**Background**
Builders of packaging, handling and Cartesian machines need a small servo motor for belts, screws and small gearheads: a three-phase synchronous motor with a resolver and a terminal box. It will be made by a drive-components firm with casting, pressing, moulding, machining, winding, painting and electronics lines. Its suppliers cover forgings, profiles, rubber, magnets, sheet work, plastics and standard parts.

**Goals**
- 0.9 N m continuous at standstill, 4 N m for 0.4 s, 9,000 rpm.
- Rotor inertia at most 0.35 kg cm².
- Mass at most 2.2 kg.
- Bearing life of 20,000 h at a mean 3,000 rpm, with 225 N across the middle of the shaft end and 43 N along it.
- 8,000 motors a year.

**Constraints**
- Mounting face: 54 mm square, four clearance holes for M4 on a 63 mm circle, pilot 40 j6 x 2.5 mm.
- Shaft end: 9 k6 x 20 mm, keyway to DIN 6885, M3 centre thread.
- At most 260 mm behind the mounting face, cable fittings included, and 70 mm above the shaft axis. Motors stand side by side at 65 mm pitch.
- IP65. Housing temperature −20 to 100 °C. No fan or coolant.
- The drive has a 300 to 700 V DC link, a resolver input (7 V, 10 kHz), a thermal trip input and a serial port that reads the motor's data.
- Separate screened cables, wired on site and leaving rearward: power 8 to 12 mm, feedback 6 to 8 mm.
- Protective earth in the power cable, and a place outside for a second earth conductor.
- The machine holds its own axes when power is off.

## Design

**What the shaft and the drive ask for**

1. **Bearing loads.** I put the bearing centres 14 and 130 mm behind the mounting face. The 225 N acts 10 mm in front of it, so the front bearing carries 225 × 140/116 = 272 N and the rear one 47 N. With 43 N of thrust and 40 N of spring preload, the front bearing also sees 83 N along the shaft.

2. **Voltage.** At 9,000 rpm the winding must stay under the lowest link voltage. I aim for 18 V rms per 1,000 rpm between terminals: 18 × 9 × √2 = 229 V peak, below 300 V.

**Torque from a 49 mm stator**

3. **Six poles, nine tooth coils.** A distributed winding has end turns that cross each other and take length without giving torque. A tooth coil turns straight round its own tooth, and its head ends 9.4 mm from the stack. Each coil has 30 turns of 0.56 mm wire, three coils to a phase, in star.

4. **A stack of 214 sheets, 74.9 mm.** This gives about 0.2 N m per ampere of amplitude, so 0.9 N m needs 4.5 A cold and about 5.1 A with hot magnets. At about 1.25 ohms a phase, copper loss is 1.5 × 4.5² × 1.25 = 38 W cold. A 50 mm stack would need 1.5 times the current and, even with shorter turns, lose about 1.7 times the heat from a shorter housing. Sheets of 0.35 mm M270-35A limit iron loss at the 450 Hz of top speed. They are stamped, with bore and rim cut in one stroke so that they run true.

5. **Insulation for 700 V.** A film liner stands 3 mm out of each slot. A T-shaped PPS wedge shuts the slot and parts its two coils. Moulded PPS end insulators carry the end turns and the sleeved links. A thermistor on one coil of each phase trips the drive at 155 °C.

6. **Rotor.** Eighteen magnets, 2.5 mm thick, sit in three rings on a steel core, each ring turned 6.67° from the last to smooth cogging. Over its glass band the rotor is 26 mm, leaving a 0.5 mm air gap in the 27 mm bore. At 9,000 rpm a magnet pulls with 0.0049 × 942² × 0.0114 = 50 N, which loads the 0.3 mm band to only about 6 MPa. Inertia is core 0.08, magnets 0.12, shaft 0.04 and the rest 0.04: 0.28 kg cm².

**A shaft fixed in front and free to grow behind**

7. **Bearings.** The front 6001 is locked by a circlip on each ring. P = 0.56 × 272 + 2.0 × 83 = 318 N. With a catalogue rating near 5.1 kN, (5,100/318)³ gives 4,120 million turns, or 22,900 h at 3,000 rpm. A slimmer 6901, near 2.9 kN, would last about 4,200 h. The rear 6000 slides against a wave washer, because the aluminium housing grows more than the steel shaft.

8. **Shaft.** It is C45, turned and ground. At the 8.5 mm relief by the shoulder, bending is 2,250/60 = 37 MPa and peak torque adds 4,000/121 = 33 MPa of shear, together √(37² + 3 × 33²) = 68 MPa. A notch factor of 3 makes 204 MPa, under C45's fatigue limit of about 280 MPa. The seal track is induction-hardened and ground to 11.95 mm, so the 12 mm bearing passes over it without touching.

**A long body that leaves the mounting screws free**

9. **Extruded housing between two die-cast shields.** A single cast pot would need draft over 133 mm of depth. One degree takes 2.3 mm, as much as the 2.2 mm wall at the flats. A 6063-T6 profile has no draft and gives a groove along each corner. The head of an M4 cap screw (7 mm) clears the groove by 0.9 mm.

10. **Four M3 tie rods beside the grooves.** They run outside the O-rings, so they need no seals. Set to 1.1 kN, they keep about 0.6 kN at −20 °C; joint friction then holds 4 × 590 × 0.15 × 0.025 = 9 N m against the 4 N m peak. Hot, the load may reach 2.4 kN, or 2,400/5.03 = 477 MPa in the thread, within the 940 MPa of grade 10.9. Under a 5 mm nut, though, it is 2,400/10.6 = 226 MPa on A380 that yields near 160 MPa, so the seat may sink and slacken the rods. A slimmer shank and a closer hole must lower this before release.

11. **Stator bonded in.** The stack has 0.05 mm of play and is set in epoxy cured at 120 °C on a centring mandrel. Peak torque loads the bond with 163 N over 11,500 mm², 0.014 MPa. The housing shrinks onto the stack as it cools, so the bond stays pressed.

**Wiring within the motor's own width**

12. **Terminal box on top, at the rear.** Behind the resolver, which ends at 156 mm, the same box would end near 214 mm and its longer gland near 251. That fits, but the box would have to come off to reach the resolver. On top, the lid reaches 61.3 mm above the axis, the corners of the power gland's hexagon reach up to 62.4 mm, and that gland ends 233 mm behind the mounting face.

13. **Power left, signals right.** The phases end on a three-pole block ahead of an M20 gland (7 to 13 mm cable). The signal board faces an M16 gland (5 to 9 mm). Screens end all round in the glands. The resolver takes six of the feedback header's ten pins. The other four would lead nowhere without a memory for the drive's serial port to read, so the board carries a 2 kbit chip, rated 125 °C, behind the resolver's plug.

14. **Earth through metal.** The power cable's earth screw is threaded into the rear shield itself. The joint faces are masked from the paint, so housing, cover, base and lid are bonded where they meet. An M5 screw and saddle behind the flange take the second conductor.

15. **Resolver.** A bought size 15 pair sits behind the rear bearing. Three clamps let its stator be turned to zero and then fixed. Its 20 mm rotor passes the 21 mm hole in the shield, so the motor opens without disturbing it.

16. **Seals.** An FKM lip seal has its spring outward, against splashes. O-rings seal both shields and the cover. Flat FKM gaskets under box and lid are squeezed from 1 to 0.8 mm, down to metal stops.

**How the pieces are made at 8,000 a year**

- Shields, cover, box base and lid: A380 die castings with draft and 0.5 mm stock on most cut faces. The front shield's spigot and bearing seat are turned in one chucking.
- Housing: sawn profile, bored; its top rib is milled away except for the earth block.
- Rotor core and brass balance rings: turned from bar.
- Earth clamp and resolver clamps: stamped.
- Slot liners and wedges: cut to length from creased film and a drawn section.
- Silicone grommets and PPS end insulators: moulded. Gaskets and rating plate: cut on steel-rule dies.
- Bought: bearings, circlips, seal, O-rings, magnets, resolver, tie rods and nuts, thermistors, terminal block, connectors, memory chip, glands and screws.

**Order of assembly**

1. Bond the stack; fit liners and end insulators; wind; push in the wedges; add thermistors; impregnate.
2. Bond the stator into the housing.
3. Build and balance the rotor; add the rear bearing and resolver rotor.
4. Lock the front bearing in its shield, set the tie rods, press in the rotor, fit the shaft circlip, then the seal.
5. Guide the rotor into the stator on a jig, because the magnets pull sideways.
6. Feed the leads through the rear shield and tighten the tie nuts crosswise.
7. Zero and clamp the resolver.
8. Fit the box base, terminals and board; connect; write the motor's data into the memory; close cover and lid.

For service, two notches let a blade under the rear cover. Replacing the rear bearing needs heat and a puller, since the resolver rotor is bonded behind it.

**Check against the brief**

- 0.9 N m continuous: to be tested for temperature on the customer's mounting plate. Hot, the copper loses about 1.5 × 5.1² × 1.8 = 70 W; if the plate can't draw off enough of it, the stack must grow.
- 4 N m peak: to be tested with hot magnets; before saturation 23 A gives 4.6 N m cold, but only 23 × 0.9/5.1 = 4.1 N m hot. If saturation takes more than that leaves, the peak current must rise, as far as the magnets bear it. How far is for that test to show; the model doesn't have any such rise yet.
- 9,000 rpm: voltage suffices at no load; speed under load on 300 V to be tested.
- Inertia: met, 0.28 of 0.35 kg cm².
- Mass: met, 2.0 of 2.2 kg.
- Bearing life: met by calculation, 22,900 h against 20,000 h; grease life to be tested.
- Mounting face and shaft end: met, but for the 9 mm diameter's tolerance. The model allows 0 to +10 µm; for k6 it must start at +1 µm. The box overhangs the upper grooves from 135 mm behind the flange, and bosses close the lower ones at 148 mm, which limits the length of the key.
- Length 233 mm and height up to 62.4 mm, both at the power gland: met, limits 260 and 70 mm.
- 65 mm pitch: met, 55.4 mm wide over the bonding screw's head.
- IP65: to be tested.
- −20 to 100 °C: to be tested, once the load on the tie nuts' seats is lowered. At −20 °C the housing carries about 11 × 10⁻⁶ × 140 × 70,000 = 108 MPa against 170 MPa proof, with thin walls beside the rod holes. A notch factor of 2 there would make 216 MPa, over the proof stress, so these walls must be worked out, and thickened if need be. The board's connectors are rated 105 °C, only 5 K above the limit.
- No fan or coolant: met.
- Drive link, resolver and trip: provided for; to be tested with the drive.
- Motor data for the serial port: provided for a port that reads I²C; the memory chip's supply, ground, clock and data run through the board to four pins of the feedback header. The port's protocol isn't given, so the buyer must name it before release; another protocol needs another chip. Reading over the full length of cable is to be tested with the drive.
- Cable sizes and places for both earth conductors: met; the earth resistance across the joints is to be tested.
- Holding without power: left to the machine; there is no brake.
- 8,000 a year: suits the tooling chosen; not costed.

design.py (build123d, millimetres) builds the pieces and their assembly, and ends with product, the parts list, where each made piece names the folder of its shop programs. Its other words: bodies: what moves as one, the first standing still; joins: how the copies of a body hold; joints: a tree, each at 0 in the pose drawn; loose: taken away before the rest moves; flexible: thin and springy; cables: drawn only; order: each copy with the way it comes from, and how far; show: about six seconds of the product at work; stands: false if it is held, hung or bolted down; mounted: what a wall, door or bench holds; in_place: wound, tied or threaded where it sits; carries: the load of its use; yearly: how many are made in a year; spec: the ratings, loads, sizes and flows of such a product; drives: what moves each axis; tools: tool points with their payload; tolerances: datums, sizes and fits that matter, by piece. Part 1 of 2:

FILE: design.py
"""Three-phase synchronous servo motor with resolver and terminal box: 54 mm flange, 0.9 N m, 9,000 rpm, IP65.

Pieces on the shaft's line are built as seen from the rear: z runs rearward from the flange face, y is up.
Pieces of the terminal box are built upright about the middle of the box: y runs rearward, z is up.
"""
import math

from build123d import *


# Mounting face: the usual servo flange of this frame, with a pilot 40 j6 and four holes for M4
FLANGE, FLANGE_R, FLANGE_T = 54, 5, 7
BOLT_CIRCLE, BOLT_HOLE = 63, 4.5
PILOT_D, PILOT_H = 40, 2.5
RECESS_D, RECESS_FLOOR_D, RECESS_Z, RECESS_BLEND = 34.4, 32, 0.5, 2
AXIS_HEIGHT = FLANGE / 2

# Shop allowances
STOCK, CAST_R = 0.5, 0.8  # on the cut faces, and in the inside corners, of die castings
LEAD_IN = 0.5
EDGE = 0.3
TAP_PAST = 0.8  # thread beyond the tip of an M3 screw, and drilled hole beyond the thread
M3_CLEAR, M4_CLEAR = 3.4, 4.5
GASKET_T, GASKET_GAP = 1, 0.8  # as cut, and as squeezed down to a metal stop

# Housing: square with a groove along each corner, which clears the mounting bolts
BODY, LAND, GROOVE_R, BODY_EDGE_R = 53.4, 35.4, 5, 1.5
HOUSING_END = 140  # where the rear shield begins, just ahead of the box
FRONT_BORE, STATOR_BORE, EXTRUDED_BORE = 48.4, 49, 47.4
TIE_X, TIE_Y, TIE_GRIP, TIE_L = 23.5, 14.6, 4.5, 185
TIE_PLACES = [(sx * TIE_X, sy * TIE_Y) for sx in (-1, 1) for sy in (-1, 1)]
TIE_SHANK_D, TIE_THREAD_L = 2.65, 10  # set to 1.1 kN; the slim shank stretches with the hot housing, to 2.4 kN
TIE_NUT_D, TIE_NUT_L, TIE_NUT_THREAD, TIE_NUT_GRIP = 5, 9, 7, 5  # each nut takes up 1.7 either way in the lengths of rod, housing and shield
TIE_Z = FLANGE_T - TIE_GRIP
TIE_NUT_Z = TIE_Z + TIE_L - TIE_NUT_GRIP
TIE_POCKET_D, TIE_RELIEF_D, TIE_RELIEF_L = 5.3, 4, 24

# Spigots of both shields and of the cover, with their O-rings; the tie rods lie outside them
SPIGOT_L, COVER_PLAY = 4.5, 0.03  # the shields centre the rotor, so their spigots are H7/j7 in the housing
O_RING_D, O_RING_CORD, O_GROOVE_W, O_GROOVE_DEEP, O_GROOVE_FROM = 46, 1.5, 2, 1.15, 1

# Outer earth terminal
EARTH_X, EARTH_TOP, EARTH_W, EARTH_L, EARTH_R = 9.6, 32, 10, 11, 1
EARTH_Z = FLANGE_T + EARTH_L / 2
EARTH_TAP, EARTH_DRILL = 6.8, 8
CLAMP_T, CLAMP_W, CLAMP_H, CLAMP_L, CLAMP_BEND_R = 1.2, 13.6, 6, 10, 0.8
CLAMP_TONGUE_W, CLAMP_TONGUE_L, CLAMP_HOLE = 8, 11.6, 5.2
EARTH_WASHER_T = 1.2

# Shaft seal 12 x 22 x 7 with its spring outward, and the fixed bearing 6001 behind it
SEAL_D, SEAL_W, SEAL_WAY_D = 22, 7, 20
SEAL_FLOOR_Z = RECESS_Z + SEAL_W + EDGE
SEAL_TRACK_D = 11.95  # within the 12 h11 of DIN 3760; the bearing passes over it without touching
FRONT_BEARING, REAR_BEARING, BEARING_W = (12, 17.1, 28), (10, 15.1, 26), 8  # bore, over the inner ring, outside
FRONT_BEARING_Z, BALL_D, RACE_DEEP = 10, 4, 0.4
FRONT_BEARING_END = FRONT_BEARING_Z + BEARING_W
BORE_CLIP_T, BORE_CLIP_GROOVE, BORE_CLIP_SLOT = 1.2, 29.4, 1.3  # DIN 472
SHAFT_CLIP_T, SHAFT_CLIP_GROOVE, SHAFT_CLIP_SLOT = 1, 11.5, 1.1  # DIN 471
CLIP_PLAY = 0.05  # so that each circlip snaps in beside the widest bearing
BOSS_D, FRONT_BOSS_END = 33.4, 21.5
FRONT_POCKET_D, FRONT_POCKET_Z, FRONT_RIBS, RIB_W = 43, 4.5, 6, 2

# Floating bearing 6000 with its wave washer and shim
REAR_BEARING_Z, REAR_BOSS_Z = 126, 125
WAVE_H, SHIM_T = 1.4, 0.3  # the washer is 3.2 high when free
WAVE_Z = REAR_BEARING_Z + BEARING_W
REAR_FLOOR_Z = WAVE_Z + WAVE_H + SHIM_T
WEB_HOLE_D, WEB_Z = 21, 142  # the shield comes off over the resolver's rotor

# Resolver, size 15, and its clamps
RESOLVER_D, RESOLVER_CASE_D, RESOLVER_RIM, RESOLVER_L = 37, 34.4, 2.5, 16
RESOLVER_ROTOR_D, RESOLVER_BORE = 20, 8
RIM_PROUD = 0.15  # the rim stands above the web, so that the clamps bear on it first
RESOLVER_Z = WEB_Z + RIM_PROUD - RESOLVER_RIM
CLAW_CIRCLE, CLAW_ANGLES = 41, (30, 150, 270)
CLAW_T, CLAW_W, CLAW_IN, CLAW_OUT, CLAW_HOLE = 0.7, 6, 3.1, 2, 2.2

# Rear shield
SHIELD_END = 192
LUG_Z, LUG_AT, LUG_W, LUG_R = 188, 20, 51, 5.5
NOSE_R, NOSE_Z = 7, 155  # the domed boss that closes each corner groove
SHIELD_DRAFT, LUG_DRAFT, CHAMBER_DRAFT = 0.75, 1.5, 1
CHAMBER_D, WEB_FACE_D = 47.6, 45.4
LEAD_SLOT_R, LEAD_SLOT_W, LEAD_SLOT_ARC = 20.8, 3, 40
BOX_PAD = 26.1  # the milled face under the box, above the axis
COVER_T, COVER_WALL, COVER_RING_T, COVER_SCREW_L = 4, 2.5, 3, 10
COVER_INSET = 0.4  # keeps it clear of the box above it
PRY_X, PRY_Y, PRY_W, PRY_DEEP, PRY_R = 24.6, 7.5, 6, 1.5, 2  # a notch on each side lets a blade under the cover
COVER_GRIP = COVER_SCREW_L - COVER_T
LUG_PLACES = [(sx * LUG_AT, sy * LUG_AT) for sx in (-1, 1) for sy in (-1, 1)]

# Stator: nine teeth
STACK_Z, SHEET_T, SHEETS = 34, 0.35, 214
STACK_L = SHEETS * SHEET_T
STATOR_D, STATOR_ID = STATOR_BORE - 0.05, 27  # bonded with epoxy that cures at 120 C, so the housing presses on the bond at every working temperature
TEETH, TOOTH_W, SLOT_IN, SLOT_OUT, SLOT_MOUTH, TIP_H, SLOT_R = 9, 5, 14.8, 20.5, 2.4, 0.9, 0.5
TOOTH_PITCH = 360 / TEETH
TOOTH_ANGLES = [90 - k * TOOTH_PITCH for k in range(TEETH)]

# Winding and insulation: 3 mm or more over every surface from wire to iron, and a barrier between the phases
LINER_T, LINER_PAST, LINER_LIP = 0.35, 3, 0.7  # the lips reach into the slot's mouth
WEDGE_T, WEDGE_W, WEDGE_END, WEDGE_PAST = 0.8, 4.4, 21.2, 7  # the head shuts the slot, the blade parts its two coils
INSULATOR_D, INSULATOR_T, INSULATOR_H, CHEEK_H = 47.4, 1.2, 14, 9
COIL_IN, COIL_GAP = 15.6, 1.2
COIL_START_R, COIL_FINISH_R, LINK_R = 19.4, 17.4, 21.75  # where a coil's wire ends lie, and the sleeved links between coils
LINK_D, LINK_Z, LINK_PITCH = 1.2, 10.6, 1.35
THERMISTOR_R, THERMISTOR_W, THERMISTOR_T, THERMISTOR_ARC = 17.2, 2, 1.6, 70
THERMISTOR_TEETH = (6, 7, 8)  # one coil of each phase, next to the star point

# Rotor: six poles in three skewed rings
POLES, MAGNET_RINGS, MAGNET_L, MAGNET_T, MAGNET_W = 6, 3, 25, 2.5, 10
SKEW = 360 / math.lcm(TEETH, POLES) / MAGNET_RINGS
MAGNET_GAP = 0.15  # before and behind each ring of magnets; glue fills it
CORE_D, CORE_BORE, CORE_L = 20.4, 14, MAGNET_RINGS * (MAGNET_L + MAGNET_GAP) + MAGNET_GAP
BAND_T = 0.3
RING_D, RING_BORE, RING_T = 25, 18, 4
RING_SEAT_D = RING_BORE + 0.03  # both ends of the core are knurled for the balance rings

# Shaft: end 9 k6 x 20 to DIN 748, keyway to DIN 6885 A; its centre hole is DIN 332 DS M3 without the counterbore
SHAFT_END_D, SHAFT_END_L = 9, 20
KEYWAY_W, KEYWAY_DEEP, KEYWAY_L = 3, 1.8, 16
END_TAP, END_DRILL, CENTRE_D = 9, 11, 4
COLLAR_D, CORE_SEAT_D, NECK_D = 16, CORE_BORE + 0.01, 13
TAIL_D, TAIL_END = RESOLVER_BORE - 0.03, 157  # bonded fit
COLLAR_END, CORE_SEAT_END = STACK_Z - RING_T, STACK_Z + CORE_L + RING_T + 1
KNURL_FROM, KNURL_TO = COLLAR_END + 2, COLLAR_END + 20  # a straight knurl drives the core, and the ground seat behind it centres it
RELIEF_W, RELIEF_DEEP = 1.5, 0.25  # at the end of each ground seat
CAP_D, CAP_L = 12, 23.6  # the shipping cap

# Terminal box
BOX, BOX_R, BOX_FRONT = 54, 2, 142
BOX_MID = BOX_FRONT + BOX / 2  # as long as it is wide
BASE_H, BASE_PARTING, BASE_STEP, BOX_DRAFT = 9.6, 4.7, 0.3, 1.5
BASE_FLOOR, LID_TOP, HOOD_ROOM = 2, 1.7, 46.8
ROOM, ROOM_CORNER = 45.6, 52.2  # across the flats, and across the cut corners
BOX_GASKET_W = 3
LID_FLANGE_T, LID_H, LID_TOP_R = 4.5, 22.7, 3
HOOD, HOOD_CORNER, HOOD_EDGE_R, HOOD_DRAFT = 51, 57, 3, 5
LID_SCREW_AT, LID_SCREW_L = 23, 10
LID_PLACES = [(sx * LID_SCREW_AT, sy * LID_SCREW_AT) for sx in (-1, 1) for sy in (-1, 1)]
BASE_PLACES = [(x, y) for x in (-12.2, 12.2) for y in (-19, 15.5)]
BASE_SCREW_L, BASE_FOOT_D, BASE_SEAT_D, BASE_SEAT_Z = 8, 5.8, 6, BASE_FLOOR - EDGE  # a bare foot round each screw stands on the shield's bare pad
PE_AT, PE_FOOT_D, PE_SEAT_D, PE_SEAT_Z = (-11, 8), 7, 8, 3  # the cable's earth lug lies on this seat, and its screw goes into the shield itself
PE_SCREW_L, PE_DISC_T, PE_WASHER_T = 12, 0.8, 1.2
FEET = [*[(place, BASE_FOOT_D) for place in BASE_PLACES], (PE_AT, PE_FOOT_D)]
PEG_D, PEG_H, PEG_SEAT_D, PEG_SEAT_H = 5, 1, 5.3, 1.3  # round two of the lid's screws, they centre the lid
WINDOW_W, WINDOW_L, WINDOW_R = 18, 10, 3  # with its grommet each passes the resolver's plug
STATOR_WINDOW, RESOLVER_WINDOW = (0, -17), (6.5, 3.5)  # the first lies across the box, the second along it
WINDOWS = [Location(STATOR_WINDOW), Location(RESOLVER_WINDOW, 90)]
SLEEVE_WALL, SLEEVE_H, SLEEVE_PLAY = 1.2, 2.4, 0.15  # round the base's windows, they locate it
GROMMET_RIM, GROMMET_RIM_T, GROMMET_TIGHT, BARB_L = 0.7, 0.8, 0.05, 1.2
LEAD_GROMMET, WEB_GROMMET = (0.8, 0.6), (0.6, 0.35)  # wall and barb
BOND_Y, BOND_Z, BOND_LUG_D, BOND_LUG_L, BOND_SCREW_L = -18.5, 0.5, 6, 5, 4
BOND_FACE = BOX / 2 - 0.7  # the small screw on the left takes a bonding strap to the machine
BOND_SEAT_D = BOND_LUG_D + 1  # the spot face takes the lug's whole end, so that the strap lies flat
GLAND_PAD_W, GLAND_PAD_H, GLAND_PAD_FROM = 40, 24, 16
GLAND_WALL_FROM, GLAND_WALL_TO, GLAND_FACE, GLAND_Z = 26, 28.5, 40, 12  # the glands' threads lie behind the lid's screws
GLAND_PITCH, GLAND_BOSS_WALL = 1.5, 1.8
POWER_GLAND, SIGNAL_GLAND = (-11.3, 20, 14), (13.3, 16, 10)  # place across, thread, way for the cores; each faces its own half of the box
GLAND_SIZES = {20: (24, 5.8, 24, 7, 13), 16: (18, 5, 21, 6, 9)}  # by thread: across flats, hexagon's height, whole height, thread's length, thickest cable
PLATE_W, PLATE_L, PLATE_T, PLATE_Z = 24, 50, 0.2, 100

# Terminal block for the phases, in the left half of the box. Its rear entries lie 20 ahead of the power gland's way and 10 under it
BLOCK_AT, BLOCK_Z, BLOCK_PITCH = (-10.3, -4.5), 7, 8
BLOCK_L, BLOCK_W, BLOCK_H, BLOCK_BODY_H, BLOCK_ENTRY_Z, BLOCK_SCREW_L = 23, 16, 15, 8, 4.5, 12
BLOCK_PLACES = [(BLOCK_AT[0] + side * BLOCK_PITCH / 2, BLOCK_AT[1]) for side in (-1, 1)]
RIB_L = BLOCK_W - 2

# Terminal board, for signals only, in the right half. Over its plugs 12 mm are free for the cores to bend
BOARD_LEFT, BOARD_FRONT, BOARD_PLAY, BOARD_T, BOARD_Z = 6.5, -16.5, 0.6, 1.6, BLOCK_Z
BOARD_PLACES = [(18.5, -5), (18.5, 14)]
BOARD_HOLE, BOARD_SCREW_L, POST_D = 2.7, 6, 5.5
PH_PITCH, XA_PITCH, SIGNAL_PLUG_H = 2, 2.5, 8
PH, PHD, XA = (3.9, 4.5, -0.55, 6, 0.75), (3.9, 5, 0, 6, 0.75), (5, 6.4, 0, 7.6, 0.95)  # JST: length beyond the pins, width, its middle, height, hole
FEEDBACK_PINS = [((k - 2) * PH_PITCH, row * PH_PITCH / 2) for k in range(5) for row in (1, -1)]
RESOLVER_PINS = [((k - 2.5) * PH_PITCH, 0) for k in range(6)]
THERMISTOR_PINS, TRIP_PINS = ([((k - 0.5) * pitch, 0) for k in range(2)] for pitch in (PH_PITCH, XA_PITCH))
FEEDBACK_AT, RESOLVER_AT, THERMISTOR_AT, TRIP_AT = Location((18.5, 4.5), -90), Location((10, 4.5), -90), Location((9.5, -11.8)), Location((17.2, -11.8))
MEMORY_AT = (11, 16.5)  # behind the resolver's plug

# Frames: the shaft's line, the box's base, its board and its lid
MOTOR = Plane(origin=(0, 0, AXIS_HEIGHT), x_dir=(-1, 0, 0), z_dir=(0, 1, 0)).location
BASE = Pos(0, BOX_MID, AXIS_HEIGHT + BOX_PAD + GASKET_GAP)
BOARD_TOP = BASE * Pos(0, 0, BOARD_Z + BOARD_T)
LID = BASE * Pos(0, 0, BASE_H)
UP = (Align.CENTER, Align.CENTER, Align.MIN)
DOWN = (Align.CENTER, Align.CENTER, Align.MAX)


def tan(degrees):
    return math.tan(math.radians(degrees))


def polar(radius, degrees):
    return radius * math.cos(math.radians(degrees)), radius * math.sin(math.radians(degrees))


def section(*points):
    """A half section (radius, z), to be revolved about z; a third number rounds that corner."""
    with BuildSketch(Plane.XZ) as half:
        Polygon(*[point[:2] for point in points], align=None)
        for r, z, radius in (point for point in points if len(point) == 3):
            fillet(half.vertices().sort_by_distance((r, z))[0], radius)
    return half.sketch


def tapped(size, pitch, thread, drilled, point=140):
    """The room of a blind tapped hole whose mouth is at the origin and which runs toward -z."""
    core = (size - pitch) / 2
    with BuildPart() as hole:
        revolve(section((0, 1), (size / 2, 1), (size / 2, -thread), (core, -thread), (core, -drilled), (0, -drilled - core * tan(90 - point / 2))), Axis.Z)
    return hole.part


def body_outline(grow=0.0, lugs=False):
    """The body's section, grown all round; at the rear end lugs fill the corner grooves."""
    half, land = BODY / 2 + grow, LAND / 2 + grow
    with BuildSketch() as outline:
        Rectangle(2 * half, 2 * land)
        Rectangle(2 * land, 2 * half)
        fillet([v for v in outline.vertices() if max(abs(v.X), abs(v.Y)) < half - 1], GROOVE_R - grow)
        fillet([v for v in outline.vertices() if abs(abs(v.X * v.Y) - half * land) < 0.01], BODY_EDGE_R + grow)
        if lugs:
            RectangleRounded(LUG_W + 2 * grow, LUG_W + 2 * grow, LUG_R + grow)
    return outline.sketch


def octagon(flats, corners, radius):
    with BuildSketch() as outline:
        Rectangle(flats, flats)
        Rectangle(corners, corners, rotation=45, mode=Mode.INTERSECT)
        fillet(outline.vertices(), radius)
    return outline.sketch


def window(inset=0.0):
    with BuildSketch() as opening:
        RectangleRounded(WINDOW_W - 2 * inset, WINDOW_L - 2 * inset, WINDOW_R - inset)
    return opening.sketch


def windows(inset=0.0):
    with BuildSketch() as both:
        with Locations(*WINDOWS):
            add(window(inset))
    return both.sketch


# ---------------------------------------------------------------- shields, housing and cover

FRONT_SPIGOT_R, FRONT_SPIGOT_END = FRONT_BORE / 2, FLANGE_T + SPIGOT_L
FRONT_GROOVE_R, FRONT_GROOVE_Z = FRONT_BORE / 2 - O_GROOVE_DEEP, FLANGE_T + O_GROOVE_FROM
BORE_CLIP_END = FRONT_BEARING_END + BORE_CLIP_T + CLIP_PLAY
FRONT_FACE = [(RECESS_D / 2 + EDGE, -PILOT_H), (PILOT_D / 2 - LEAD_IN, -PILOT_H), (PILOT_D / 2, LEAD_IN - PILOT_H), (PILOT_D / 2, 0), (FLANGE * 0.75, 0)]
FRONT_RECESS = [(RECESS_D / 2 + EDGE, -PILOT_H), (RECESS_D / 2 - EDGE / 2, EDGE - PILOT_H), (RECESS_FLOOR_D / 2, RECESS_Z, RECESS_BLEND), (SEAL_D / 2 + EDGE, RECESS_Z),
                (SEAL_D / 2, RECESS_Z + 0.8), (SEAL_D / 2, SEAL_FLOOR_Z), (SEAL_WAY_D / 2, SEAL_FLOOR_Z)]
FRONT_SPIGOT = [(BOSS_D / 2 + 2.5, FRONT_SPIGOT_END), (FRONT_SPIGOT_R - LEAD_IN, FRONT_SPIGOT_END), (FRONT_SPIGOT_R, FRONT_SPIGOT_END - LEAD_IN),
                (FRONT_SPIGOT_R, FLANGE_T), (FLANGE * 0.75, FLANGE_T)]
FRONT_SEAT = [(FRONT_BEARING[2] / 2 + LEAD_IN, FRONT_BOSS_END), (FRONT_BEARING[2] / 2, FRONT_BOSS_END - LEAD_IN), (FRONT_BEARING[2] / 2, FRONT_BEARING_Z),
              (FRONT_BEARING[2] / 2 - 2, FRONT_BEARING_Z), (FRONT_BEARING[2] / 2 - 2.5, FRONT_BEARING_Z - 0.5), (SEAL_WAY_D / 2, FRONT_BEARING_Z - 0.5), (SEAL_WAY_D / 2, SEAL_W)]
FRONT_PARTING = FLANGE_T + 0.7  # the gate lies within this stock


def front_shield_casting():
    """The die casting, with stock on every face that is turned. The die parts at the back of the flange."""
    seal, way, seat, boss = SEAL_D / 2 - STOCK, SEAL_WAY_D / 2 - STOCK, FRONT_BEARING[2] / 2 - STOCK, BOSS_D / 2
    pilot, ring = PILOT_D / 2 + STOCK, FRONT_SPIGOT_R + STOCK
    with BuildPart() as casting:
        with BuildSketch(Plane.XY.offset(FRONT_PARTING)):
            RectangleRounded(FLANGE, FLANGE, FLANGE_R)
        extrude(amount=-FRONT_PARTING - STOCK, taper=1.5)
        Cylinder(pilot, 3 * FLANGE_T, mode=Mode.SUBTRACT)
        revolve(section((seal, RECESS_Z - STOCK), (RECESS_FLOOR_D / 2 - STOCK, RECESS_Z - STOCK, CAST_R), (RECESS_D / 2 - STOCK, -PILOT_H - STOCK), (pilot, -PILOT_H - STOCK),
                        (pilot + 0.2, -STOCK, CAST_R), (ring + 1.2, -STOCK), (ring + 1.2, FRONT_PARTING), (ring + 0.2, FRONT_PARTING, CAST_R), (ring, FRONT_SPIGOT_END + STOCK),
                        (boss + 0.3, FRONT_SPIGOT_END + STOCK, CAST_R), (boss, FRONT_BOSS_END), (seat, FRONT_BOSS_END),
                        (seat - 0.3, FRONT_BEARING_Z + STOCK, CAST_R), (way, FRONT_BEARING_Z + STOCK), (way - 0.3, FRONT_PARTING), (seal - 0.4, FRONT_PARTING - 1, CAST_R)), Axis.Z)
        with BuildPart(mode=Mode.PRIVATE) as pockets:  # they leave ribs from the bearing boss to the spigot
            with BuildSketch(Plane.XY.offset(FRONT_SPIGOT_END + STOCK)) as sectors:
                Circle(FRONT_POCKET_D / 2)
                Circle(boss + 1.2, mode=Mode.SUBTRACT)
                with PolarLocations(boss, FRONT_RIBS):
                    Rectangle(boss, RIB_W, mode=Mode.SUBTRACT)
                fillet(sectors.vertices(), 1.4)
            extrude(amount=FRONT_POCKET_Z - FRONT_SPIGOT_END - STOCK, taper=3)
            fillet(pockets.edges().group_by(Axis.Z)[0], CAST_R)
        add(pockets.part, mode=Mode.SUBTRACT)
    return casting.part


def make_front_shield():
    far = FLANGE * 0.75
    with BuildPart() as shield:
        add(front_shield_casting())
        revolve(section(*FRONT_FACE, (far, -5), (0, -5), (0, SEAL_FLOOR_Z), *FRONT_RECESS[:0:-1]), Axis.Z, mode=Mode.SUBTRACT)
        revolve(section(*FRONT_SPIGOT, (far, FRONT_BOSS_END), (FRONT_SPIGOT[0][0], FRONT_BOSS_END)), Axis.Z, mode=Mode.SUBTRACT)
        revolve(section(*FRONT_SEAT, (0, SEAL_W), (0, FRONT_BOSS_END)), Axis.Z, mode=Mode.SUBTRACT)
        with BuildSketch(Plane.XZ):  # grooves for the O-ring and the circlip
            with Locations((FRONT_GROOVE_R, FRONT_GROOVE_Z)):
                Rectangle(3, O_GROOVE_W, align=Align.MIN)
            with Locations((BORE_CLIP_GROOVE / 2, BORE_CLIP_END)):
                Rectangle(3, BORE_CLIP_SLOT, align=Align.MAX)
        revolve(axis=Axis.Z, mode=Mode.SUBTRACT)
        with Locations(Rot(180, 0, 0)), PolarLocations(BOLT_CIRCLE / 2, 4, 45):
            CounterSinkHole(BOLT_HOLE / 2, BOLT_HOLE / 2 + 0.2, counter_sink_angle=90)
        with Locations(*[(x, y, FLANGE_T) for x, y in TIE_PLACES]):
            add(tapped(3, 0.5, TIE_GRIP + 0.75, TIE_GRIP + 1.5, point=180), mode=Mode.SUBTRACT)
    return shield.part


HOUSING_BORE = [(STATOR_BORE / 2 + EDGE, HOUSING_END), (STATOR_BORE / 2, HOUSING_END - 0.9), (STATOR_BORE / 2, STACK_Z), (FRONT_BORE / 2, STACK_Z),
                (FRONT_BORE / 2, FLANGE_T + 0.9), (FRONT_BORE / 2 + EDGE, FLANGE_T)]


def housing_profile():
    """The extruded section. Its rib is milled away but for the earth block."""
    with BuildSketch() as profile:
        add(body_outline())
        with Locations((EARTH_X, EARTH_TOP)):
            Rectangle(EARTH_W, EARTH_TOP - BODY / 2 + 1, align=(Align.CENTER, Align.MAX))
        fillet(profile.vertices().group_by(Axis.Y)[-1], EARTH_R)
        Circle(EXTRUDED_BORE / 2, mode=Mode.SUBTRACT)
        with Locations(*TIE_PLACES):
            Circle(M3_CLEAR / 2, mode=Mode.SUBTRACT)
    return profile.sketch


def make_housing():
    with BuildPart() as housing:
        with BuildSketch(Plane.XY.offset(FLANGE_T)):
            add(housing_profile())
        extrude(amount=HOUSING_END - FLANGE_T)
        revolve(section(*HOUSING_BORE, (0, FLANGE_T), (0, HOUSING_END)), Axis.Z, mode=Mode.SUBTRACT)
        with Locations((EARTH_X, BODY / 2, FLANGE_T + EARTH_L)):
            Box(EARTH_W + 2, EARTH_W, HOUSING_END, align=(Align.CENTER, Align.MIN, Align.MIN), mode=Mode.SUBTRACT)
        with Locations(Location((EARTH_X, EARTH_TOP, EARTH_Z), (-90, 0, 0))):
            add(tapped(5, 0.8, EARTH_TAP, EARTH_DRILL, point=180), mode=Mode.SUBTRACT)
    return housing.part


REAR_SPIGOT_R, REAR_SPIGOT_Z = STATOR_BORE / 2, HOUSING_END - SPIGOT_L
REAR_GROOVE_R, REAR_GROOVE_Z = STATOR_BORE / 2 - O_GROOVE_DEEP, HOUSING_END - O_GROOVE_FROM - O_GROOVE_W
REAR_SPIGOT = [(BOSS_D / 2 + 1.5, REAR_SPIGOT_Z), (REAR_SPIGOT_R - LEAD_IN, REAR_SPIGOT_Z), (REAR_SPIGOT_R, REAR_SPIGOT_Z + LEAD_IN),
               (REAR_SPIGOT_R, HOUSING_END), (FLANGE * 0.65, HOUSING_END)]
REAR_SEAT = [(REAR_BEARING[2] / 2 + LEAD_IN, REAR_BOSS_Z), (REAR_BEARING[2] / 2, REAR_BOSS_Z + LEAD_IN), (REAR_BEARING[2] / 2, REAR_FLOOR_Z), (WEB_HOLE_D / 2, REAR_FLOOR_Z)]
RESOLVER_SEAT = [(WEB_FACE_D / 2, WEB_Z + 2), (WEB_FACE_D / 2, WEB_Z), (RESOLVER_D / 2 + EDGE, WEB_Z), (RESOLVER_D / 2, WEB_Z - EDGE),
                 (RESOLVER_D / 2, RESOLVER_Z), (RESOLVER_D / 2 - 2, RESOLVER_Z)]
COVER_SEAT = [(FRONT_BORE / 2 + EDGE, SHIELD_END), (FRONT_BORE / 2, SHIELD_END - 0.9), (FRONT_BORE / 2, SHIELD_END - SPIGOT_L - EDGE), (CHAMBER_D / 2 - 0.2, SHIELD_END - SPIGOT_L - 0.9)]
SHIELD_GROW = (FLANGE - BODY) / 2  # at the parting line


def lead_slot(inset=0.0):
    with BuildSketch() as slot:
        SlotArc(CenterArc((0, 0), LEAD_SLOT_R, 90 - LEAD_SLOT_ARC / 2, LEAD_SLOT_ARC, mode=Mode.PRIVATE), LEAD_SLOT_W - 2 * inset)
    return slot.sketch


def rear_shield_casting():
    """The die casting, with stock on every face that is cut. The die parts at the front of the lugs."""
    end, boss, seat, register = SHIELD_END + STOCK, BOSS_D / 2, REAR_BEARING[2] / 2 - STOCK, RESOLVER_D / 2 - STOCK
    face, web = REAR_SPIGOT_Z - STOCK, WEB_Z + STOCK
    with BuildPart() as casting:
        with BuildSketch(Plane.XY.offset(LUG_Z)):
            add(body_outline(SHIELD_GROW))
        extrude(amount=HOUSING_END - STOCK - LUG_Z, taper=SHIELD_DRAFT)
        with BuildSketch(Plane.XY.offset(LUG_Z)):
            add(body_outline(SHIELD_GROW, lugs=True))
        extrude(amount=end - LUG_Z, taper=LUG_DRAFT)
        with BuildPart(mode=Mode.PRIVATE) as nose:  # the boss of each cover screw lies in a groove and runs out in a dome
            revolve(section((0, LUG_Z), (NOSE_R, LUG_Z), (NOSE_R - 0.7, NOSE_Z, NOSE_R - 1.5), (0, NOSE_Z)), Axis.Z)
        with GridLocations(LAND, LAND, 2, 2):
            add(nose.part)
        spigot, joint, floor = REAR_SPIGOT_R + STOCK, HOUSING_END - STOCK, REAR_FLOOR_Z - STOCK
        revolve(section((0, HOUSING_END), (spigot + 1, HOUSING_END), (spigot + 1, joint), (spigot + 0.2, joint, CAST_R), (spigot, face), (boss + 0.3, face, CAST_R),
                        (boss, REAR_BOSS_Z), (seat, REAR_BOSS_Z), (seat - 0.3, floor, CAST_R), (0, floor)), Axis.Z)
        revolve(section((0, end), (CHAMBER_D / 2, end), (CHAMBER_D / 2 - (end - web) * tan(CHAMBER_DRAFT), web, CAST_R), (register, web), (register - 0.2, RESOLVER_Z + STOCK, CAST_R),
                        (register - 1.4, RESOLVER_Z + STOCK), (register - 2.2, RESOLVER_Z - 1, CAST_R), (0, RESOLVER_Z - 1)), Axis.Z, mode=Mode.SUBTRACT)
    return casting.part


def make_rear_shield():
    far = FLANGE * 0.65
    with BuildPart() as shield:
        add(rear_shield_casting())
        revolve(section(*REAR_SPIGOT, (far, REAR_BOSS_Z), (REAR_SPIGOT[0][0], REAR_BOSS_Z)), Axis.Z, mode=Mode.SUBTRACT)
        revolve(section(*REAR_SEAT, (WEB_HOLE_D / 2, RESOLVER_Z), *RESOLVER_SEAT[::-1], (0, RESOLVER_SEAT[0][1]), (0, REAR_BOSS_Z)), Axis.Z, mode=Mode.SUBTRACT)
        revolve(section(*COVER_SEAT, (0, COVER_SEAT[-1][1]), (0, SHIELD_END)), Axis.Z, mode=Mode.SUBTRACT)
        with BuildSketch(Plane.XZ):  # O-ring groove
            with Locations((REAR_GROOVE_R, REAR_GROOVE_Z)):
                Rectangle(3, O_GROOVE_W, align=Align.MIN)
        revolve(axis=Axis.Z, mode=Mode.SUBTRACT)
        with Locations((0, 0, SHIELD_END)):  # faces for the cover and the box
            Box(2 * FLANGE, 2 * FLANGE, 2, align=UP, mode=Mode.SUBTRACT)
        with Locations((0, BOX_PAD, HOUSING_END)):
            Box(FLANGE, 2, FLANGE, align=(Align.CENTER, Align.MIN, Align.MIN), mode=Mode.SUBTRACT)
        with BuildSketch(Plane.XY.offset(REAR_BOSS_Z)):  # way for the stator's leads
            add(lead_slot())
        extrude(amount=WEB_Z - REAR_BOSS_Z, mode=Mode.SUBTRACT)
        with Locations(*[(*polar(CLAW_CIRCLE / 2, angle), WEB_Z) for angle in CLAW_ANGLES]):
            Cylinder(1, WEB_Z - REAR_BOSS_Z, align=DOWN, mode=Mode.SUBTRACT)  # M2
        with Locations(*[(x, y, SHIELD_END) for x, y in TIE_PLACES]):
            CounterBoreHole(M3_CLEAR / 2, TIE_POCKET_D / 2, SHIELD_END - TIE_NUT_Z)
        with Locations(*[(x, y, HOUSING_END) for x, y in TIE_PLACES]):
            Cylinder(TIE_RELIEF_D / 2, TIE_RELIEF_L, align=UP, mode=Mode.SUBTRACT)
        with Locations(*[(x, y, SHIELD_END) for x, y in LUG_PLACES]):
            add(tapped(3, 0.5, COVER_GRIP + TAP_PAST, COVER_GRIP + 2 * TAP_PAST), mode=Mode.SUBTRACT)
        with BuildSketch(Plane.XY.offset(SHIELD_END)):  # pry notches
            with PolarLocations(0, 2), Locations((PRY_X, PRY_Y)):
                RectangleRounded(PRY_W, PRY_W, PRY_R, align=(Align.MIN, Align.CENTER))
        extrude(amount=-PRY_DEEP, mode=Mode.SUBTRACT)
        with BuildSketch(Plane(origin=(0, BOX_PAD, BOX_MID), x_dir=(-1, 0, 0), z_dir=(0, 1, 0))):  # under the box: windows, M3 for the base, M4 for the earth screw
            add(windows())
            with Locations(*BASE_PLACES):
                Circle(1.5)
            with Locations(PE_AT):
                Circle(2)
        extrude(amount=-9, mode=Mode.SUBTRACT)
    return shield.part


COVER_SPIGOT_R = (FRONT_BORE - COVER_PLAY) / 2


def rear_cover_casting():
    """The die casting, with stock on the joint face and the spigot. The die parts at the joint face."""
    rim, hollow, floor = COVER_SPIGOT_R + STOCK, COVER_SPIGOT_R - COVER_RING_T, COVER_T - COVER_WALL
    with BuildPart() as casting:
        with BuildSketch(Plane.XY.offset(-STOCK)):
            add(body_outline(-COVER_INSET, lugs=True))
        extrude(amount=COVER_T + STOCK, taper=2.5)
        revolve(section((0, 0), (rim + 1, 0), (rim + 1, -STOCK), (rim + 0.2, -STOCK, 0.6), (rim, -SPIGOT_L), (0, -SPIGOT_L)), Axis.Z)
        revolve(section((0, -SPIGOT_L), (hollow, -SPIGOT_L), (hollow - 0.5, floor, 1), (0, floor)), Axis.Z, mode=Mode.SUBTRACT)
    return casting.part


COVER_FACE = [(COVER_SPIGOT_R - LEAD_IN, -SPIGOT_L), (COVER_SPIGOT_R, LEAD_IN - SPIGOT_L), (COVER_SPIGOT_R, 0), (FLANGE * 0.7, 0)]
COVER_GROOVE_Z = -O_GROOVE_FROM - O_GROOVE_W


def make_rear_cover():
    with BuildPart() as cover:
        add(rear_cover_casting())
        revolve(section(*COVER_FACE, (COVER_FACE[-1][0], -SPIGOT_L)), Axis.Z, mode=Mode.SUBTRACT)
        with BuildSketch(Plane.XZ):  # O-ring groove
            with Locations((FRONT_GROOVE_R, COVER_GROOVE_Z)):
                Rectangle(3, O_GROOVE_W, align=Align.MIN)
        revolve(axis=Axis.Z, mode=Mode.SUBTRACT)
        with Locations(*LUG_PLACES):
            Hole(M3_CLEAR / 2)
    return cover.part


def make_earth_clamp():
    """A saddle that traps the earth wire on the block; the underside of its top lies on z = 0."""
    with BuildPart() as clamp:
        with BuildSketch(Plane.XZ):
            with Locations((0, CLAMP_T - CLAMP_H)):
                RectangleRounded(CLAMP_W, 2 * CLAMP_H, CLAMP_BEND_R + CLAMP_T)
                RectangleRounded(CLAMP_W - 2 * CLAMP_T, 2 * (CLAMP_H - CLAMP_T), CLAMP_BEND_R, mode=Mode.SUBTRACT)
                Rectangle(CLAMP_W, CLAMP_H, align=(Align.CENTER, Align.MAX), mode=Mode.SUBTRACT)
        extrude(amount=CLAMP_L / 2, both=True)
        fillet(clamp.edges().filter_by(Axis.X).group_by(Axis.Z)[0], CLAMP_T / 2)
        with BuildSketch():
            RectangleRounded(CLAMP_TONGUE_W, CLAMP_TONGUE_L, CLAMP_T / 2)
        extrude(amount=CLAMP_T)
        Hole(CLAMP_HOLE / 2)
    return clamp.part


def make_rating_plate():
    with BuildPart() as plate:
        with BuildSketch():
            RectangleRounded(PLATE_L, PLATE_W, 2)
        extrude(amount=PLATE_T)
    return plate.part


# ---------------------------------------------------------------- terminal box

LID_GRIP = LID_SCREW_L - LID_FLANGE_T
BOARD_GRIP = BOARD_SCREW_L - BOARD_T
BLOCK_GRIP = BLOCK_SCREW_L - BLOCK_BODY_H
PEG_PLACES = [LID_PLACES[0], LID_PLACES[-1]]
REBATE = (ROOM + 2 * BOX_GASKET_W + 0.6, ROOM_CORNER + 2 * BOX_GASKET_W + 0.6, 6.3)  # for the lid gasket, with room for it to bulge


def box_base_casting():
    """The die casting, with stock on rim, feet, posts and the earth seat. The die parts at the step."""
    with BuildPart() as casting:
        with BuildSketch(Plane.XY.offset(BASE_PARTING)):
            RectangleRounded(BOX, BOX, BOX_R)
        extrude(amount=BASE_H + STOCK - BASE_PARTING, taper=BOX_DRAFT)
        with BuildSketch(Plane.XY.offset(BASE_PARTING)):
            RectangleRounded(BOX - 2 * BASE_STEP, BOX - 2 * BASE_STEP, BOX_R)
        extrude(amount=-BASE_PARTING, taper=BOX_DRAFT)
        with BuildPart(mode=Mode.PRIVATE) as room:
            with BuildSketch(Plane.XY.offset(BASE_H + STOCK)):
                add(octagon(ROOM, ROOM_CORNER, 3))
            extrude(amount=BASE_FLOOR - BASE_H - STOCK, taper=3)
            fillet(room.edges().group_by(Axis.Z)[0], CAST_R)
        add(room.part, mode=Mode.SUBTRACT)
        for places, top, size in ((BOARD_PLACES + BLOCK_PLACES, BOARD_Z + EDGE, POST_D), ([PE_AT], PE_SEAT_Z + STOCK, PE_SEAT_D)):
            with BuildPart(mode=Mode.PRIVATE) as post:
                root, foot = size / 2 + (top - BASE_FLOOR) * tan(2.5), size / 2 + 0.9
                revolve(section((0, top), (size / 2, top), (root, BASE_FLOOR, 0.6), (foot, BASE_FLOOR), (foot, BASE_FLOOR / 2), (0, BASE_FLOOR / 2)), Axis.Z)
            with Locations(*places):
                add(post.part)
        with BuildSketch(Plane.XY.offset(BASE_FLOOR / 2)), Locations(*BOARD_PLACES):  # a web ties each of the board's posts to the wall
            Rectangle(POST_D, POST_D - 1, align=(Align.MIN, Align.CENTER))
        extrude(amount=BOARD_Z - EDGE - BASE_FLOOR / 2, taper=3)
        with BuildSketch(Plane.XY.offset(BLOCK_Z + EDGE)), Locations(*BLOCK_PLACES):  # the terminal block lies on two ribs
            SlotOverall(RIB_L, RIB_W, rotation=90)
        extrude(amount=BASE_FLOOR / 2 - BLOCK_Z - EDGE, taper=-3)
        with BuildPart(mode=Mode.PRIVATE) as lug:  # for the bonding screw, under the left overhang
            with BuildSketch(Plane.XY.offset(BASE_PARTING)):
                with Locations((BASE_STEP / 2 + BOND_LUG_L / 2 - BOX / 2, BOND_Y)):
                    Rectangle(BOND_LUG_L, BOND_LUG_D + 0.4)
            extrude(amount=BOND_Z - BOND_LUG_D / 2 - BASE_PARTING, taper=BOX_DRAFT)
            fillet(lug.edges().group_by(Axis.Z)[0].filter_by(Axis.X), BOND_LUG_D / 2 - 0.5)
        add(lug.part)
        extrude(windows(SLEEVE_PLAY), amount=-SLEEVE_H, taper=3)
        underside = casting.faces().filter_by(Plane.XY).filter_by_position(Axis.Z, -0.01, 0.01)[0]
        fillet([edge for wire in underside.inner_wires() for edge in wire.edges()], 0.5)
        extrude(windows(SLEEVE_PLAY + SLEEVE_WALL), amount=SLEEVE_H, both=True, taper=-3, mode=Mode.SUBTRACT)
        with BuildSketch():
            for place, size in FEET:
                with Locations(place):
                    Circle(size / 2)
        extrude(amount=-GASKET_GAP - STOCK, taper=10)
        with BuildSketch(Plane.XY.offset(BASE_H + STOCK)), Locations(*PEG_PLACES):
            Circle(PEG_D / 2 + STOCK)
        extrude(amount=PEG_H - STOCK, taper=10)
        with BuildSketch(Plane.XY.offset(BASE_H + PEG_H)), Locations(*LID_PLACES):  # the holes for the lid screws are cored
            Circle(1.15)
        extrude(amount=-PEG_H - LID_GRIP, taper=2, mode=Mode.SUBTRACT)
    return casting.part


def make_box_base():
    """Every cut face is masked from the paint: the feet earth the base on the shield, and the rim earths the lid."""
    with BuildPart() as base:
        add(box_base_casting())
        with BuildSketch(Plane.XY.offset(BASE_H)):  # rim
            Rectangle(2 * BOX, 2 * BOX)
            with Locations(*PEG_PLACES):
                Circle(PEG_D / 2, mode=Mode.SUBTRACT)
        extrude(amount=PEG_H, mode=Mode.SUBTRACT)
        with BuildSketch(Plane.XY.offset(BASE_H)):
            add(octagon(*REBATE))
        extrude(amount=-GASKET_GAP, mode=Mode.SUBTRACT)
        for place, size in FEET:
            with Locations((*place, -GASKET_GAP)):
                Cylinder(size / 2, STOCK, align=DOWN, mode=Mode.SUBTRACT)
        with BuildSketch(Plane.XY.offset(BOARD_Z)):  # tops of posts and ribs
            with Locations(*BOARD_PLACES):
                Circle(BASE_SEAT_D / 2)
            with Locations(*BLOCK_PLACES):
                SlotCenterToCenter(RIB_L, BASE_SEAT_D, rotation=90)
        extrude(amount=1, mode=Mode.SUBTRACT)
        for places, grip in ((BOARD_PLACES, BOARD_GRIP), (BLOCK_PLACES, BLOCK_GRIP)):
            with Locations(*[(x, y, BOARD_Z) for x, y in places]):
                add(tapped(2.5, 0.45, grip + 0.7, grip + 1.4), mode=Mode.SUBTRACT)
        with Locations((*PE_AT, PE_SEAT_Z + STOCK)):
            CounterBoreHole(M4_CLEAR / 2, PE_SEAT_D / 2 + 1, STOCK)
        with Locations(*[(x, y, BASE_H) for x, y in LID_PLACES]):
            add(tapped(3, 0.5, LID_GRIP + TAP_PAST, LID_GRIP + 2 * TAP_PAST), mode=Mode.SUBTRACT)
        with Locations(*[(x, y, BASE_FLOOR) for x, y in BASE_PLACES]):
            CounterBoreHole(M3_CLEAR / 2, BASE_SEAT_D / 2, BASE_FLOOR - BASE_SEAT_Z, BASE_FLOOR + GASKET_GAP)
        with Locations(Location((-BOND_FACE, BOND_Y, BOND_Z), (0, -90, 0))):
            Cylinder(BOND_SEAT_D / 2, 1, align=UP, mode=Mode.SUBTRACT)
            add(tapped(2.5, 0.45, BOND_SCREW_L + 0.7, BOND_SCREW_L + 1.4), mode=Mode.SUBTRACT)
    return base.part


GLAND_DEPTH = GLAND_FACE - GLAND_WALL_TO


def on_gland(x, y):
    """A place on a gland's axis; z points rearward."""
    return Location((x, y, GLAND_Z), (-90, 0, 0))


def gland_cores():
    """The slide's pins: each cores the hole for a gland's thread, and the way from it into the lid."""
    with BuildPart() as pins:
        for x, thread, way in (POWER_GLAND, SIGNAL_GLAND):
            core, tip = (thread - GLAND_PITCH) / 2 - STOCK, GLAND_PAD_FROM - GLAND_WALL_TO
            with BuildPart(mode=Mode.PRIVATE) as pin:
                revolve(section((0, GLAND_DEPTH + 2), (core, GLAND_DEPTH + 2), (core - 0.5, STOCK, 0.5), (way / 2, STOCK), (way / 2 - 0.5, tip), (0, tip)), Axis.Z)
            with Locations(on_gland(x, GLAND_WALL_TO)):
                add(pin.part)
    return pins.part


def gland_pad():
    """The lid's rear wall, with a round boss for each gland. All behind the wall is formed by the slide."""
    with BuildPart() as pad:
        with BuildSketch(Plane.XY.offset(-STOCK)), Locations((0, GLAND_PAD_FROM)):
            Rectangle(GLAND_PAD_W, GLAND_PAD_W / 2, align=(Align.CENTER, Align.MIN))
        extrude(amount=GLAND_PAD_H + STOCK, taper=BOX_DRAFT)
        fillet(pad.edges().filter_by(Axis.Y).group_by(Axis.Z)[-1], 6)
        with BuildPart(mode=Mode.PRIVATE) as wall:
            for x, thread, way in (POWER_GLAND, SIGNAL_GLAND):
                radius = thread / 2 + GLAND_BOSS_WALL + 1
                with BuildSketch(Plane.XZ.offset(-GLAND_WALL_FROM)) as arch:
                    with Locations((x, -STOCK)):
                        Trapezoid(2 * radius + 0.8, GLAND_Z + radius + STOCK, 90 - BOX_DRAFT, align=(Align.CENTER, Align.MIN))
                    fillet(arch.vertices().group_by(Axis.Y)[-1], radius)
                extrude(amount=-GLAND_DEPTH)
            split(bisect_by=Plane((0, GLAND_WALL_FROM, 0), z_dir=(0, 1, -tan(2.5))))
        add(wall.part)
        fillet([edge for edge in pad.edges(Select.NEW) if edge.bounding_box().max.Y < GLAND_WALL_TO - 1 and edge.length > GLAND_Z], 0.5)
        split(bisect_by=Plane.XZ.offset(-GLAND_WALL_TO))
        for x, thread, way in (POWER_GLAND, SIGNAL_GLAND):
            seat = thread / 2 + GLAND_BOSS_WALL
            with BuildPart(mode=Mode.PRIVATE) as boss:
                revolve(section((0, -1), (seat + 0.9, -1), (seat + 0.9, 0), (seat + 0.3, 0, 0.5), (seat, GLAND_DEPTH + STOCK), (0, GLAND_DEPTH + STOCK)), Axis.Z)
            with Locations(on_gland(x, GLAND_WALL_TO)):
                add(boss.part)
        split(bisect_by=Plane.XY.offset(-STOCK))
    return pad.part


def box_lid_casting():
    """The die casting, with stock on its underside, where the die parts, and on the bosses for the glands."""
    with BuildPart() as casting:
        with BuildSketch(Plane.XY.offset(-STOCK)):
            RectangleRounded(BOX, BOX, BOX_R)
        extrude(amount=LID_FLANGE_T + STOCK, taper=BOX_DRAFT)
        fillet(casting.edges().group_by(Axis.Z)[-1], 0.6)
        with BuildPart(mode=Mode.PRIVATE) as hood:
            with BuildSketch(Plane.XY.offset(LID_FLANGE_T)):
                add(octagon(HOOD, HOOD_CORNER, HOOD_EDGE_R + 1.5))
            extrude(amount=LID_H - LID_FLANGE_T, taper=HOOD_DRAFT)
            fillet(hood.edges().group_by(Axis.Z)[-1], LID_TOP_R)
        add(hood.part)
        add(gland_pad())
        with BuildPart(mode=Mode.PRIVATE) as room:
            with BuildSketch(Plane.XY.offset(-STOCK)):
                add(octagon(HOOD_ROOM, HOOD_ROOM + HOOD_CORNER - HOOD, 3.5))
            extrude(amount=LID_H - LID_TOP + STOCK, taper=HOOD_DRAFT - 1)
            fillet(room.edges().group_by(Axis.Z)[-1], 1.2)
        add(room.part, mode=Mode.SUBTRACT)
        add(gland_cores(), mode=Mode.SUBTRACT)
    return casting.part

def make_box_lid():
    with BuildPart() as lid:
        add(box_lid_casting())
        Box(2 * BOX, 2 * BOX, 1, align=DOWN, mode=Mode.SUBTRACT)
        with Locations((0, GLAND_FACE, 0)):
            Box(2 * BOX, 2, 2 * GLAND_PAD_H, align=(Align.CENTER, Align.MIN, Align.MIN), mode=Mode.SUBTRACT)
        with Locations(Rot(180, 0, 0)), Locations(*LID_PLACES):
            CounterBoreHole(M3_CLEAR / 2, PEG_SEAT_D / 2, PEG_SEAT_H)
        for x, thread, way in (POWER_GLAND, SIGNAL_GLAND):  # M20 x 1.5 and M16 x 1.5
            with Locations(on_gland(x, GLAND_FACE)):
                add(tapped(thread, GLAND_PITCH, GLAND_DEPTH - 1.5 * GLAND_PITCH, GLAND_DEPTH, point=180), mode=Mode.SUBTRACT)
    return lid.part


BASE_GASKET_W, BASE_GASKET_L = LAND - 1, SHIELD_END - BOX_FRONT


def make_base_gasket():
    """A frame round the windows and the screws; the base's feet locate it."""
    with BuildPart() as gasket:
        with BuildSketch():
            with Locations((0, (BASE_GASKET_L - BOX) / 2)):
                RectangleRounded(BASE_GASKET_W, BASE_GASKET_L, 1)
                RectangleRounded(BASE_GASKET_W - 2 * BOX_GASKET_W - 1, BASE_GASKET_L - 2 * BOX_GASKET_W - 1, 1, mode=Mode.SUBTRACT)
            for place, size in FEET:
                with Locations(place):
                    Circle(size / 2 + 0.1, mode=Mode.SUBTRACT)
        extrude(amount=GASKET_T)
    return gasket.part


def grommet(opening, grip, wall, barb):
    """Lines an opening, given as its outline at any inset. The rim's underside lies on z = 0, and the barb catches grip under it."""
    with BuildPart() as bush:
        extrude(opening(-GROMMET_RIM), amount=GROMMET_RIM_T)
        extrude(opening(-GROMMET_TIGHT), amount=-grip)
        with BuildSketch(Plane.XY.offset(-grip)):
            add(opening(-barb))
        extrude(amount=-BARB_L, taper=math.degrees(math.atan(barb / BARB_L)))
        with BuildSketch(Plane.XY.offset(-grip - BARB_L)):
            add(opening(wall - GROMMET_TIGHT))
        extrude(amount=BARB_L + grip + GROMMET_RIM_T, taper=-0.5, mode=Mode.SUBTRACT)
        fillet(bush.faces().sort_by(Axis.Z)[-1].inner_wires()[0].edges(), GROMMET_RIM_T / 2)
    return bush.part


def make_lead_grommet():
    return grommet(lambda inset: window(SLEEVE_PLAY + SLEEVE_WALL + inset), BASE_FLOOR + SLEEVE_H, *LEAD_GROMMET)


def make_web_grommet():
    return grommet(lead_slot, WEB_Z - REAR_SPIGOT_Z, *WEB_GROMMET)


def make_lid_gasket():
    with BuildPart() as gasket:
        with BuildSketch():
            add(octagon(ROOM + 2 * BOX_GASKET_W + 0.2, ROOM_CORNER + 2 * BOX_GASKET_W + 0.2, 6))
            add(octagon(ROOM, ROOM_CORNER, 3), mode=Mode.SUBTRACT)
        extrude(amount=GASKET_T)
    return gasket.part


def board_outline():
    with BuildSketch() as outline:
        add(octagon(ROOM - 2 * BOARD_PLAY, ROOM_CORNER - 2 * BOARD_PLAY, 2.5))
        with Locations((BOARD_LEFT, BOARD_FRONT)):
            Rectangle(BOX, BOX, align=Align.MIN, mode=Mode.INTERSECT)
    return outline.sketch


def make_terminal_board():
    with BuildPart() as board:
        with BuildSketch():
            add(board_outline())
            with Locations(*BOARD_PLACES):
                Circle(BOARD_HOLE / 2, mode=Mode.SUBTRACT)
            for place, pins, series in ((FEEDBACK_AT, FEEDBACK_PINS, PHD), (RESOLVER_AT, RESOLVER_PINS, PH), (THERMISTOR_AT, THERMISTOR_PINS, PH), (TRIP_AT, TRIP_PINS, XA)):
                with Locations(place), Locations(*pins):
                    Circle(series[-1] / 2, mode=Mode.SUBTRACT)
        extrude(amount=BOARD_T)
    return board.part


# ---------------------------------------------------------------- stator

def slot_side():
    """One side of the slot that lies along +x: the edge of its mouth, the roots of tip and tooth, and the middle of its floor."""
    on_tooth = lambda x, y: Vector(x, y).rotate(Axis.Z, -TOOTH_PITCH / 2)
    mouth = Vector(STATOR_ID / 2 + TIP_H, -SLOT_MOUTH / 2)
    return [mouth, on_tooth(SLOT_IN, TOOTH_W / 2), on_tooth(SLOT_OUT, TOOTH_W / 2), on_tooth(SLOT_OUT, SLOT_OUT * tan(TOOTH_PITCH / 2))]


def slot_outline():
    side = [(STATOR_ID / 2 - 1.5, -SLOT_MOUTH / 2), *[(p.X, p.Y) for p in slot_side()]]
    with BuildSketch() as slot:
        Polygon(*side, *[(x, -y) for x, y in side[-2::-1]], align=None)
        fillet([v for v in slot.vertices() if v.X > STATOR_ID / 2], SLOT_R)
    return slot.sketch


SLOT_ANGLES = [angle + TOOTH_PITCH / 2 for angle in TOOTH_ANGLES]


def make_stator_lamination():
    with BuildPart() as sheet:
        with BuildSketch():
            Circle(STATOR_D / 2)
            Circle(STATOR_ID / 2, mode=Mode.SUBTRACT)
            with PolarLocations(0, TEETH, SLOT_ANGLES[0]):
                add(slot_outline(), mode=Mode.SUBTRACT)
        extrude(amount=SHEET_T)
    return sheet.part


COIL_OUT, COIL_HALF = SLOT_OUT - LINER_T, TOOTH_W / 2 + LINER_T


def make_end_insulator():
    """Covers the end of the stack. Each coil turns over a saddle, beyond the liners' ends, between an inner cheek and the outer wall, which carries the links."""
    outer, inner, crown = INSULATOR_D / 2, STATOR_ID / 2 + 0.1, LINER_PAST + COIL_HALF
    with BuildPart() as insulator:
        with BuildSketch():
            Circle(outer)
            Circle(inner, mode=Mode.SUBTRACT)
        extrude(amount=INSULATOR_T)
        revolve(section((outer - 1.4, INSULATOR_T, 0.4), (outer - 1.85, INSULATOR_T), (outer - 1.85, 0), (outer, 0), (outer, INSULATOR_T), (outer - 0.15, INSULATOR_H),
                        (outer - 1.2, INSULATOR_H)), Axis.Z)
        with BuildPart(mode=Mode.PRIVATE) as saddle:
            with BuildSketch(Plane.YZ.offset(SLOT_IN - 0.5)) as arch:
                with Locations((0, INSULATOR_T)):
                    Trapezoid(TOOTH_W, crown - INSULATOR_T, 89, align=(Align.CENTER, Align.MIN))
                fillet(arch.vertices().group_by(Axis.Y)[-1], TOOTH_W / 2 - 0.1)
            extrude(amount=outer - SLOT_IN - 0.5)
            with BuildSketch(Plane.XY.offset(INSULATOR_T)):
                with Locations((inner, 0)):
                    Rectangle(SLOT_IN - inner, TOOTH_W, align=(Align.MIN, Align.CENTER))
            extrude(amount=CHEEK_H - INSULATOR_T, taper=1)
        with PolarLocations(0, TEETH, TOOTH_ANGLES[0]):
            add(saddle.part)
        with BuildSketch():
            with PolarLocations(0, TEETH, SLOT_ANGLES[0]):
                add(slot_outline())
        extrude(amount=INSULATOR_T, mode=Mode.SUBTRACT)
        with BuildSketch(), PolarLocations((SLOT_IN + SLOT_OUT) / 2 + 0.5, TEETH, TOOTH_ANGLES[0]):  # the saddles are cored out
            SlotOverall(SLOT_OUT - SLOT_IN + 1, TOOTH_W / 2)
        extrude(amount=crown - 1.5, taper=2, mode=Mode.SUBTRACT)
    return insulator.part


def liner_corners():
    """The corners of the liner's outer face, from one lip round to the other."""
    mouth, tip, root, floor = slot_side()
    side = [mouth - Vector(LINER_LIP, 0), mouth, tip, root]
    return [*side, floor, *[Vector(p.X, -p.Y) for p in side[::-1]]]


def make_slot_liner():
    with BuildPart() as liner:
        with BuildSketch(Plane.XY.offset(-LINER_PAST)):
            with BuildLine():
                FilletPolyline(*liner_corners(), radius=SLOT_R)
                offset(amount=LINER_T, side=Side.LEFT)
            make_face()
        extrude(amount=STACK_L + 2 * LINER_PAST)
    return liner.part


def make_slot_wedge():
    """A T-section, pushed in after winding; its head lies on the liner behind the tooth tips."""
    mouth, tip = slot_side()[:2]
    slope = (tip - mouth).normalized()
    on_liner = lambda y: mouth.X + (LINER_T + (y + mouth.Y) * slope.X) / -slope.Y
    back = on_liner(WEDGE_W / 2) + WEDGE_T
    side = [(on_liner(WEDGE_W / 2), WEDGE_W / 2), (back, WEDGE_W / 2), (back, WEDGE_T / 2), (WEDGE_END, WEDGE_T / 2)]
    with BuildPart() as wedge:
        with BuildSketch(Plane.XY.offset(-WEDGE_PAST)) as tee:
            Polygon((on_liner(0), 0), *[(x, -y) for x, y in side], *side[::-1], align=None)
            fillet([v for v in tee.vertices() if v.X > back - 0.1], 0.3)
        extrude(amount=STACK_L + 2 * WEDGE_PAST)
    return wedge.part


def coil_half_width(x):
    return x * tan(TOOTH_PITCH / 2) - COIL_GAP / 2 / math.cos(math.radians(TOOTH_PITCH / 2))


def make_coil():
    """Thirty turns round the tooth that lies along +x, drawn as their bundle."""
    with BuildPart() as coil:
        with BuildSketch(Plane.XY.offset(-LINER_PAST)) as bundle:
            Polygon((COIL_IN, COIL_HALF), (COIL_OUT, COIL_HALF), (COIL_OUT, coil_half_width(COIL_OUT)), (COIL_IN, coil_half_width(COIL_IN)), align=None)
            fillet(bundle.vertices(), 0.6)
        extrude(bundle.sketch, amount=STACK_L + 2 * LINER_PAST)
        mirror(about=Plane.XZ)
        revolve(bundle.sketch, Axis((0, 0, -LINER_PAST), (-1, 0, 0)), 180)
        mirror(about=Plane.XY.offset(STACK_L / 2))
    return coil.part


def make_thermistor():
    """One sleeved bead, laid over the end turn of a coil; the turn's axis is x."""
    ends = [THERMISTOR_R + side * THERMISTOR_W / 2 for side in (-1, 1)]
    with BuildPart() as sensor:
        with BuildSketch(Plane.XZ.rotated((-THERMISTOR_ARC / 2, 0, 0))) as bead:
            Polygon(*[(x, coil_half_width(x)) for x in ends], *[(x, coil_half_width(x) + THERMISTOR_T) for x in ends[::-1]], align=None)
            fillet(bead.vertices(), 0.4)
        revolve(axis=Axis.X, revolution_arc=THERMISTOR_ARC)
    return sensor.part


# ---------------------------------------------------------------- rotor

SHAFT_FRONT = [(SHAFT_END_D / 2 - LEAD_IN, -SHAFT_END_L), (SHAFT_END_D / 2, LEAD_IN - SHAFT_END_L), (SHAFT_END_D / 2, 0),
               (SEAL_TRACK_D / 2 - EDGE, 0), (SEAL_TRACK_D / 2, 0.8), (SEAL_TRACK_D / 2, SEAL_W), (FRONT_BEARING[0] / 2, SEAL_FLOOR_Z), (FRONT_BEARING[0] / 2, FRONT_BEARING_END),
               (COLLAR_D / 2 - EDGE, FRONT_BEARING_END), (COLLAR_D / 2, FRONT_BEARING_END + EDGE), (COLLAR_D / 2, COLLAR_END)]
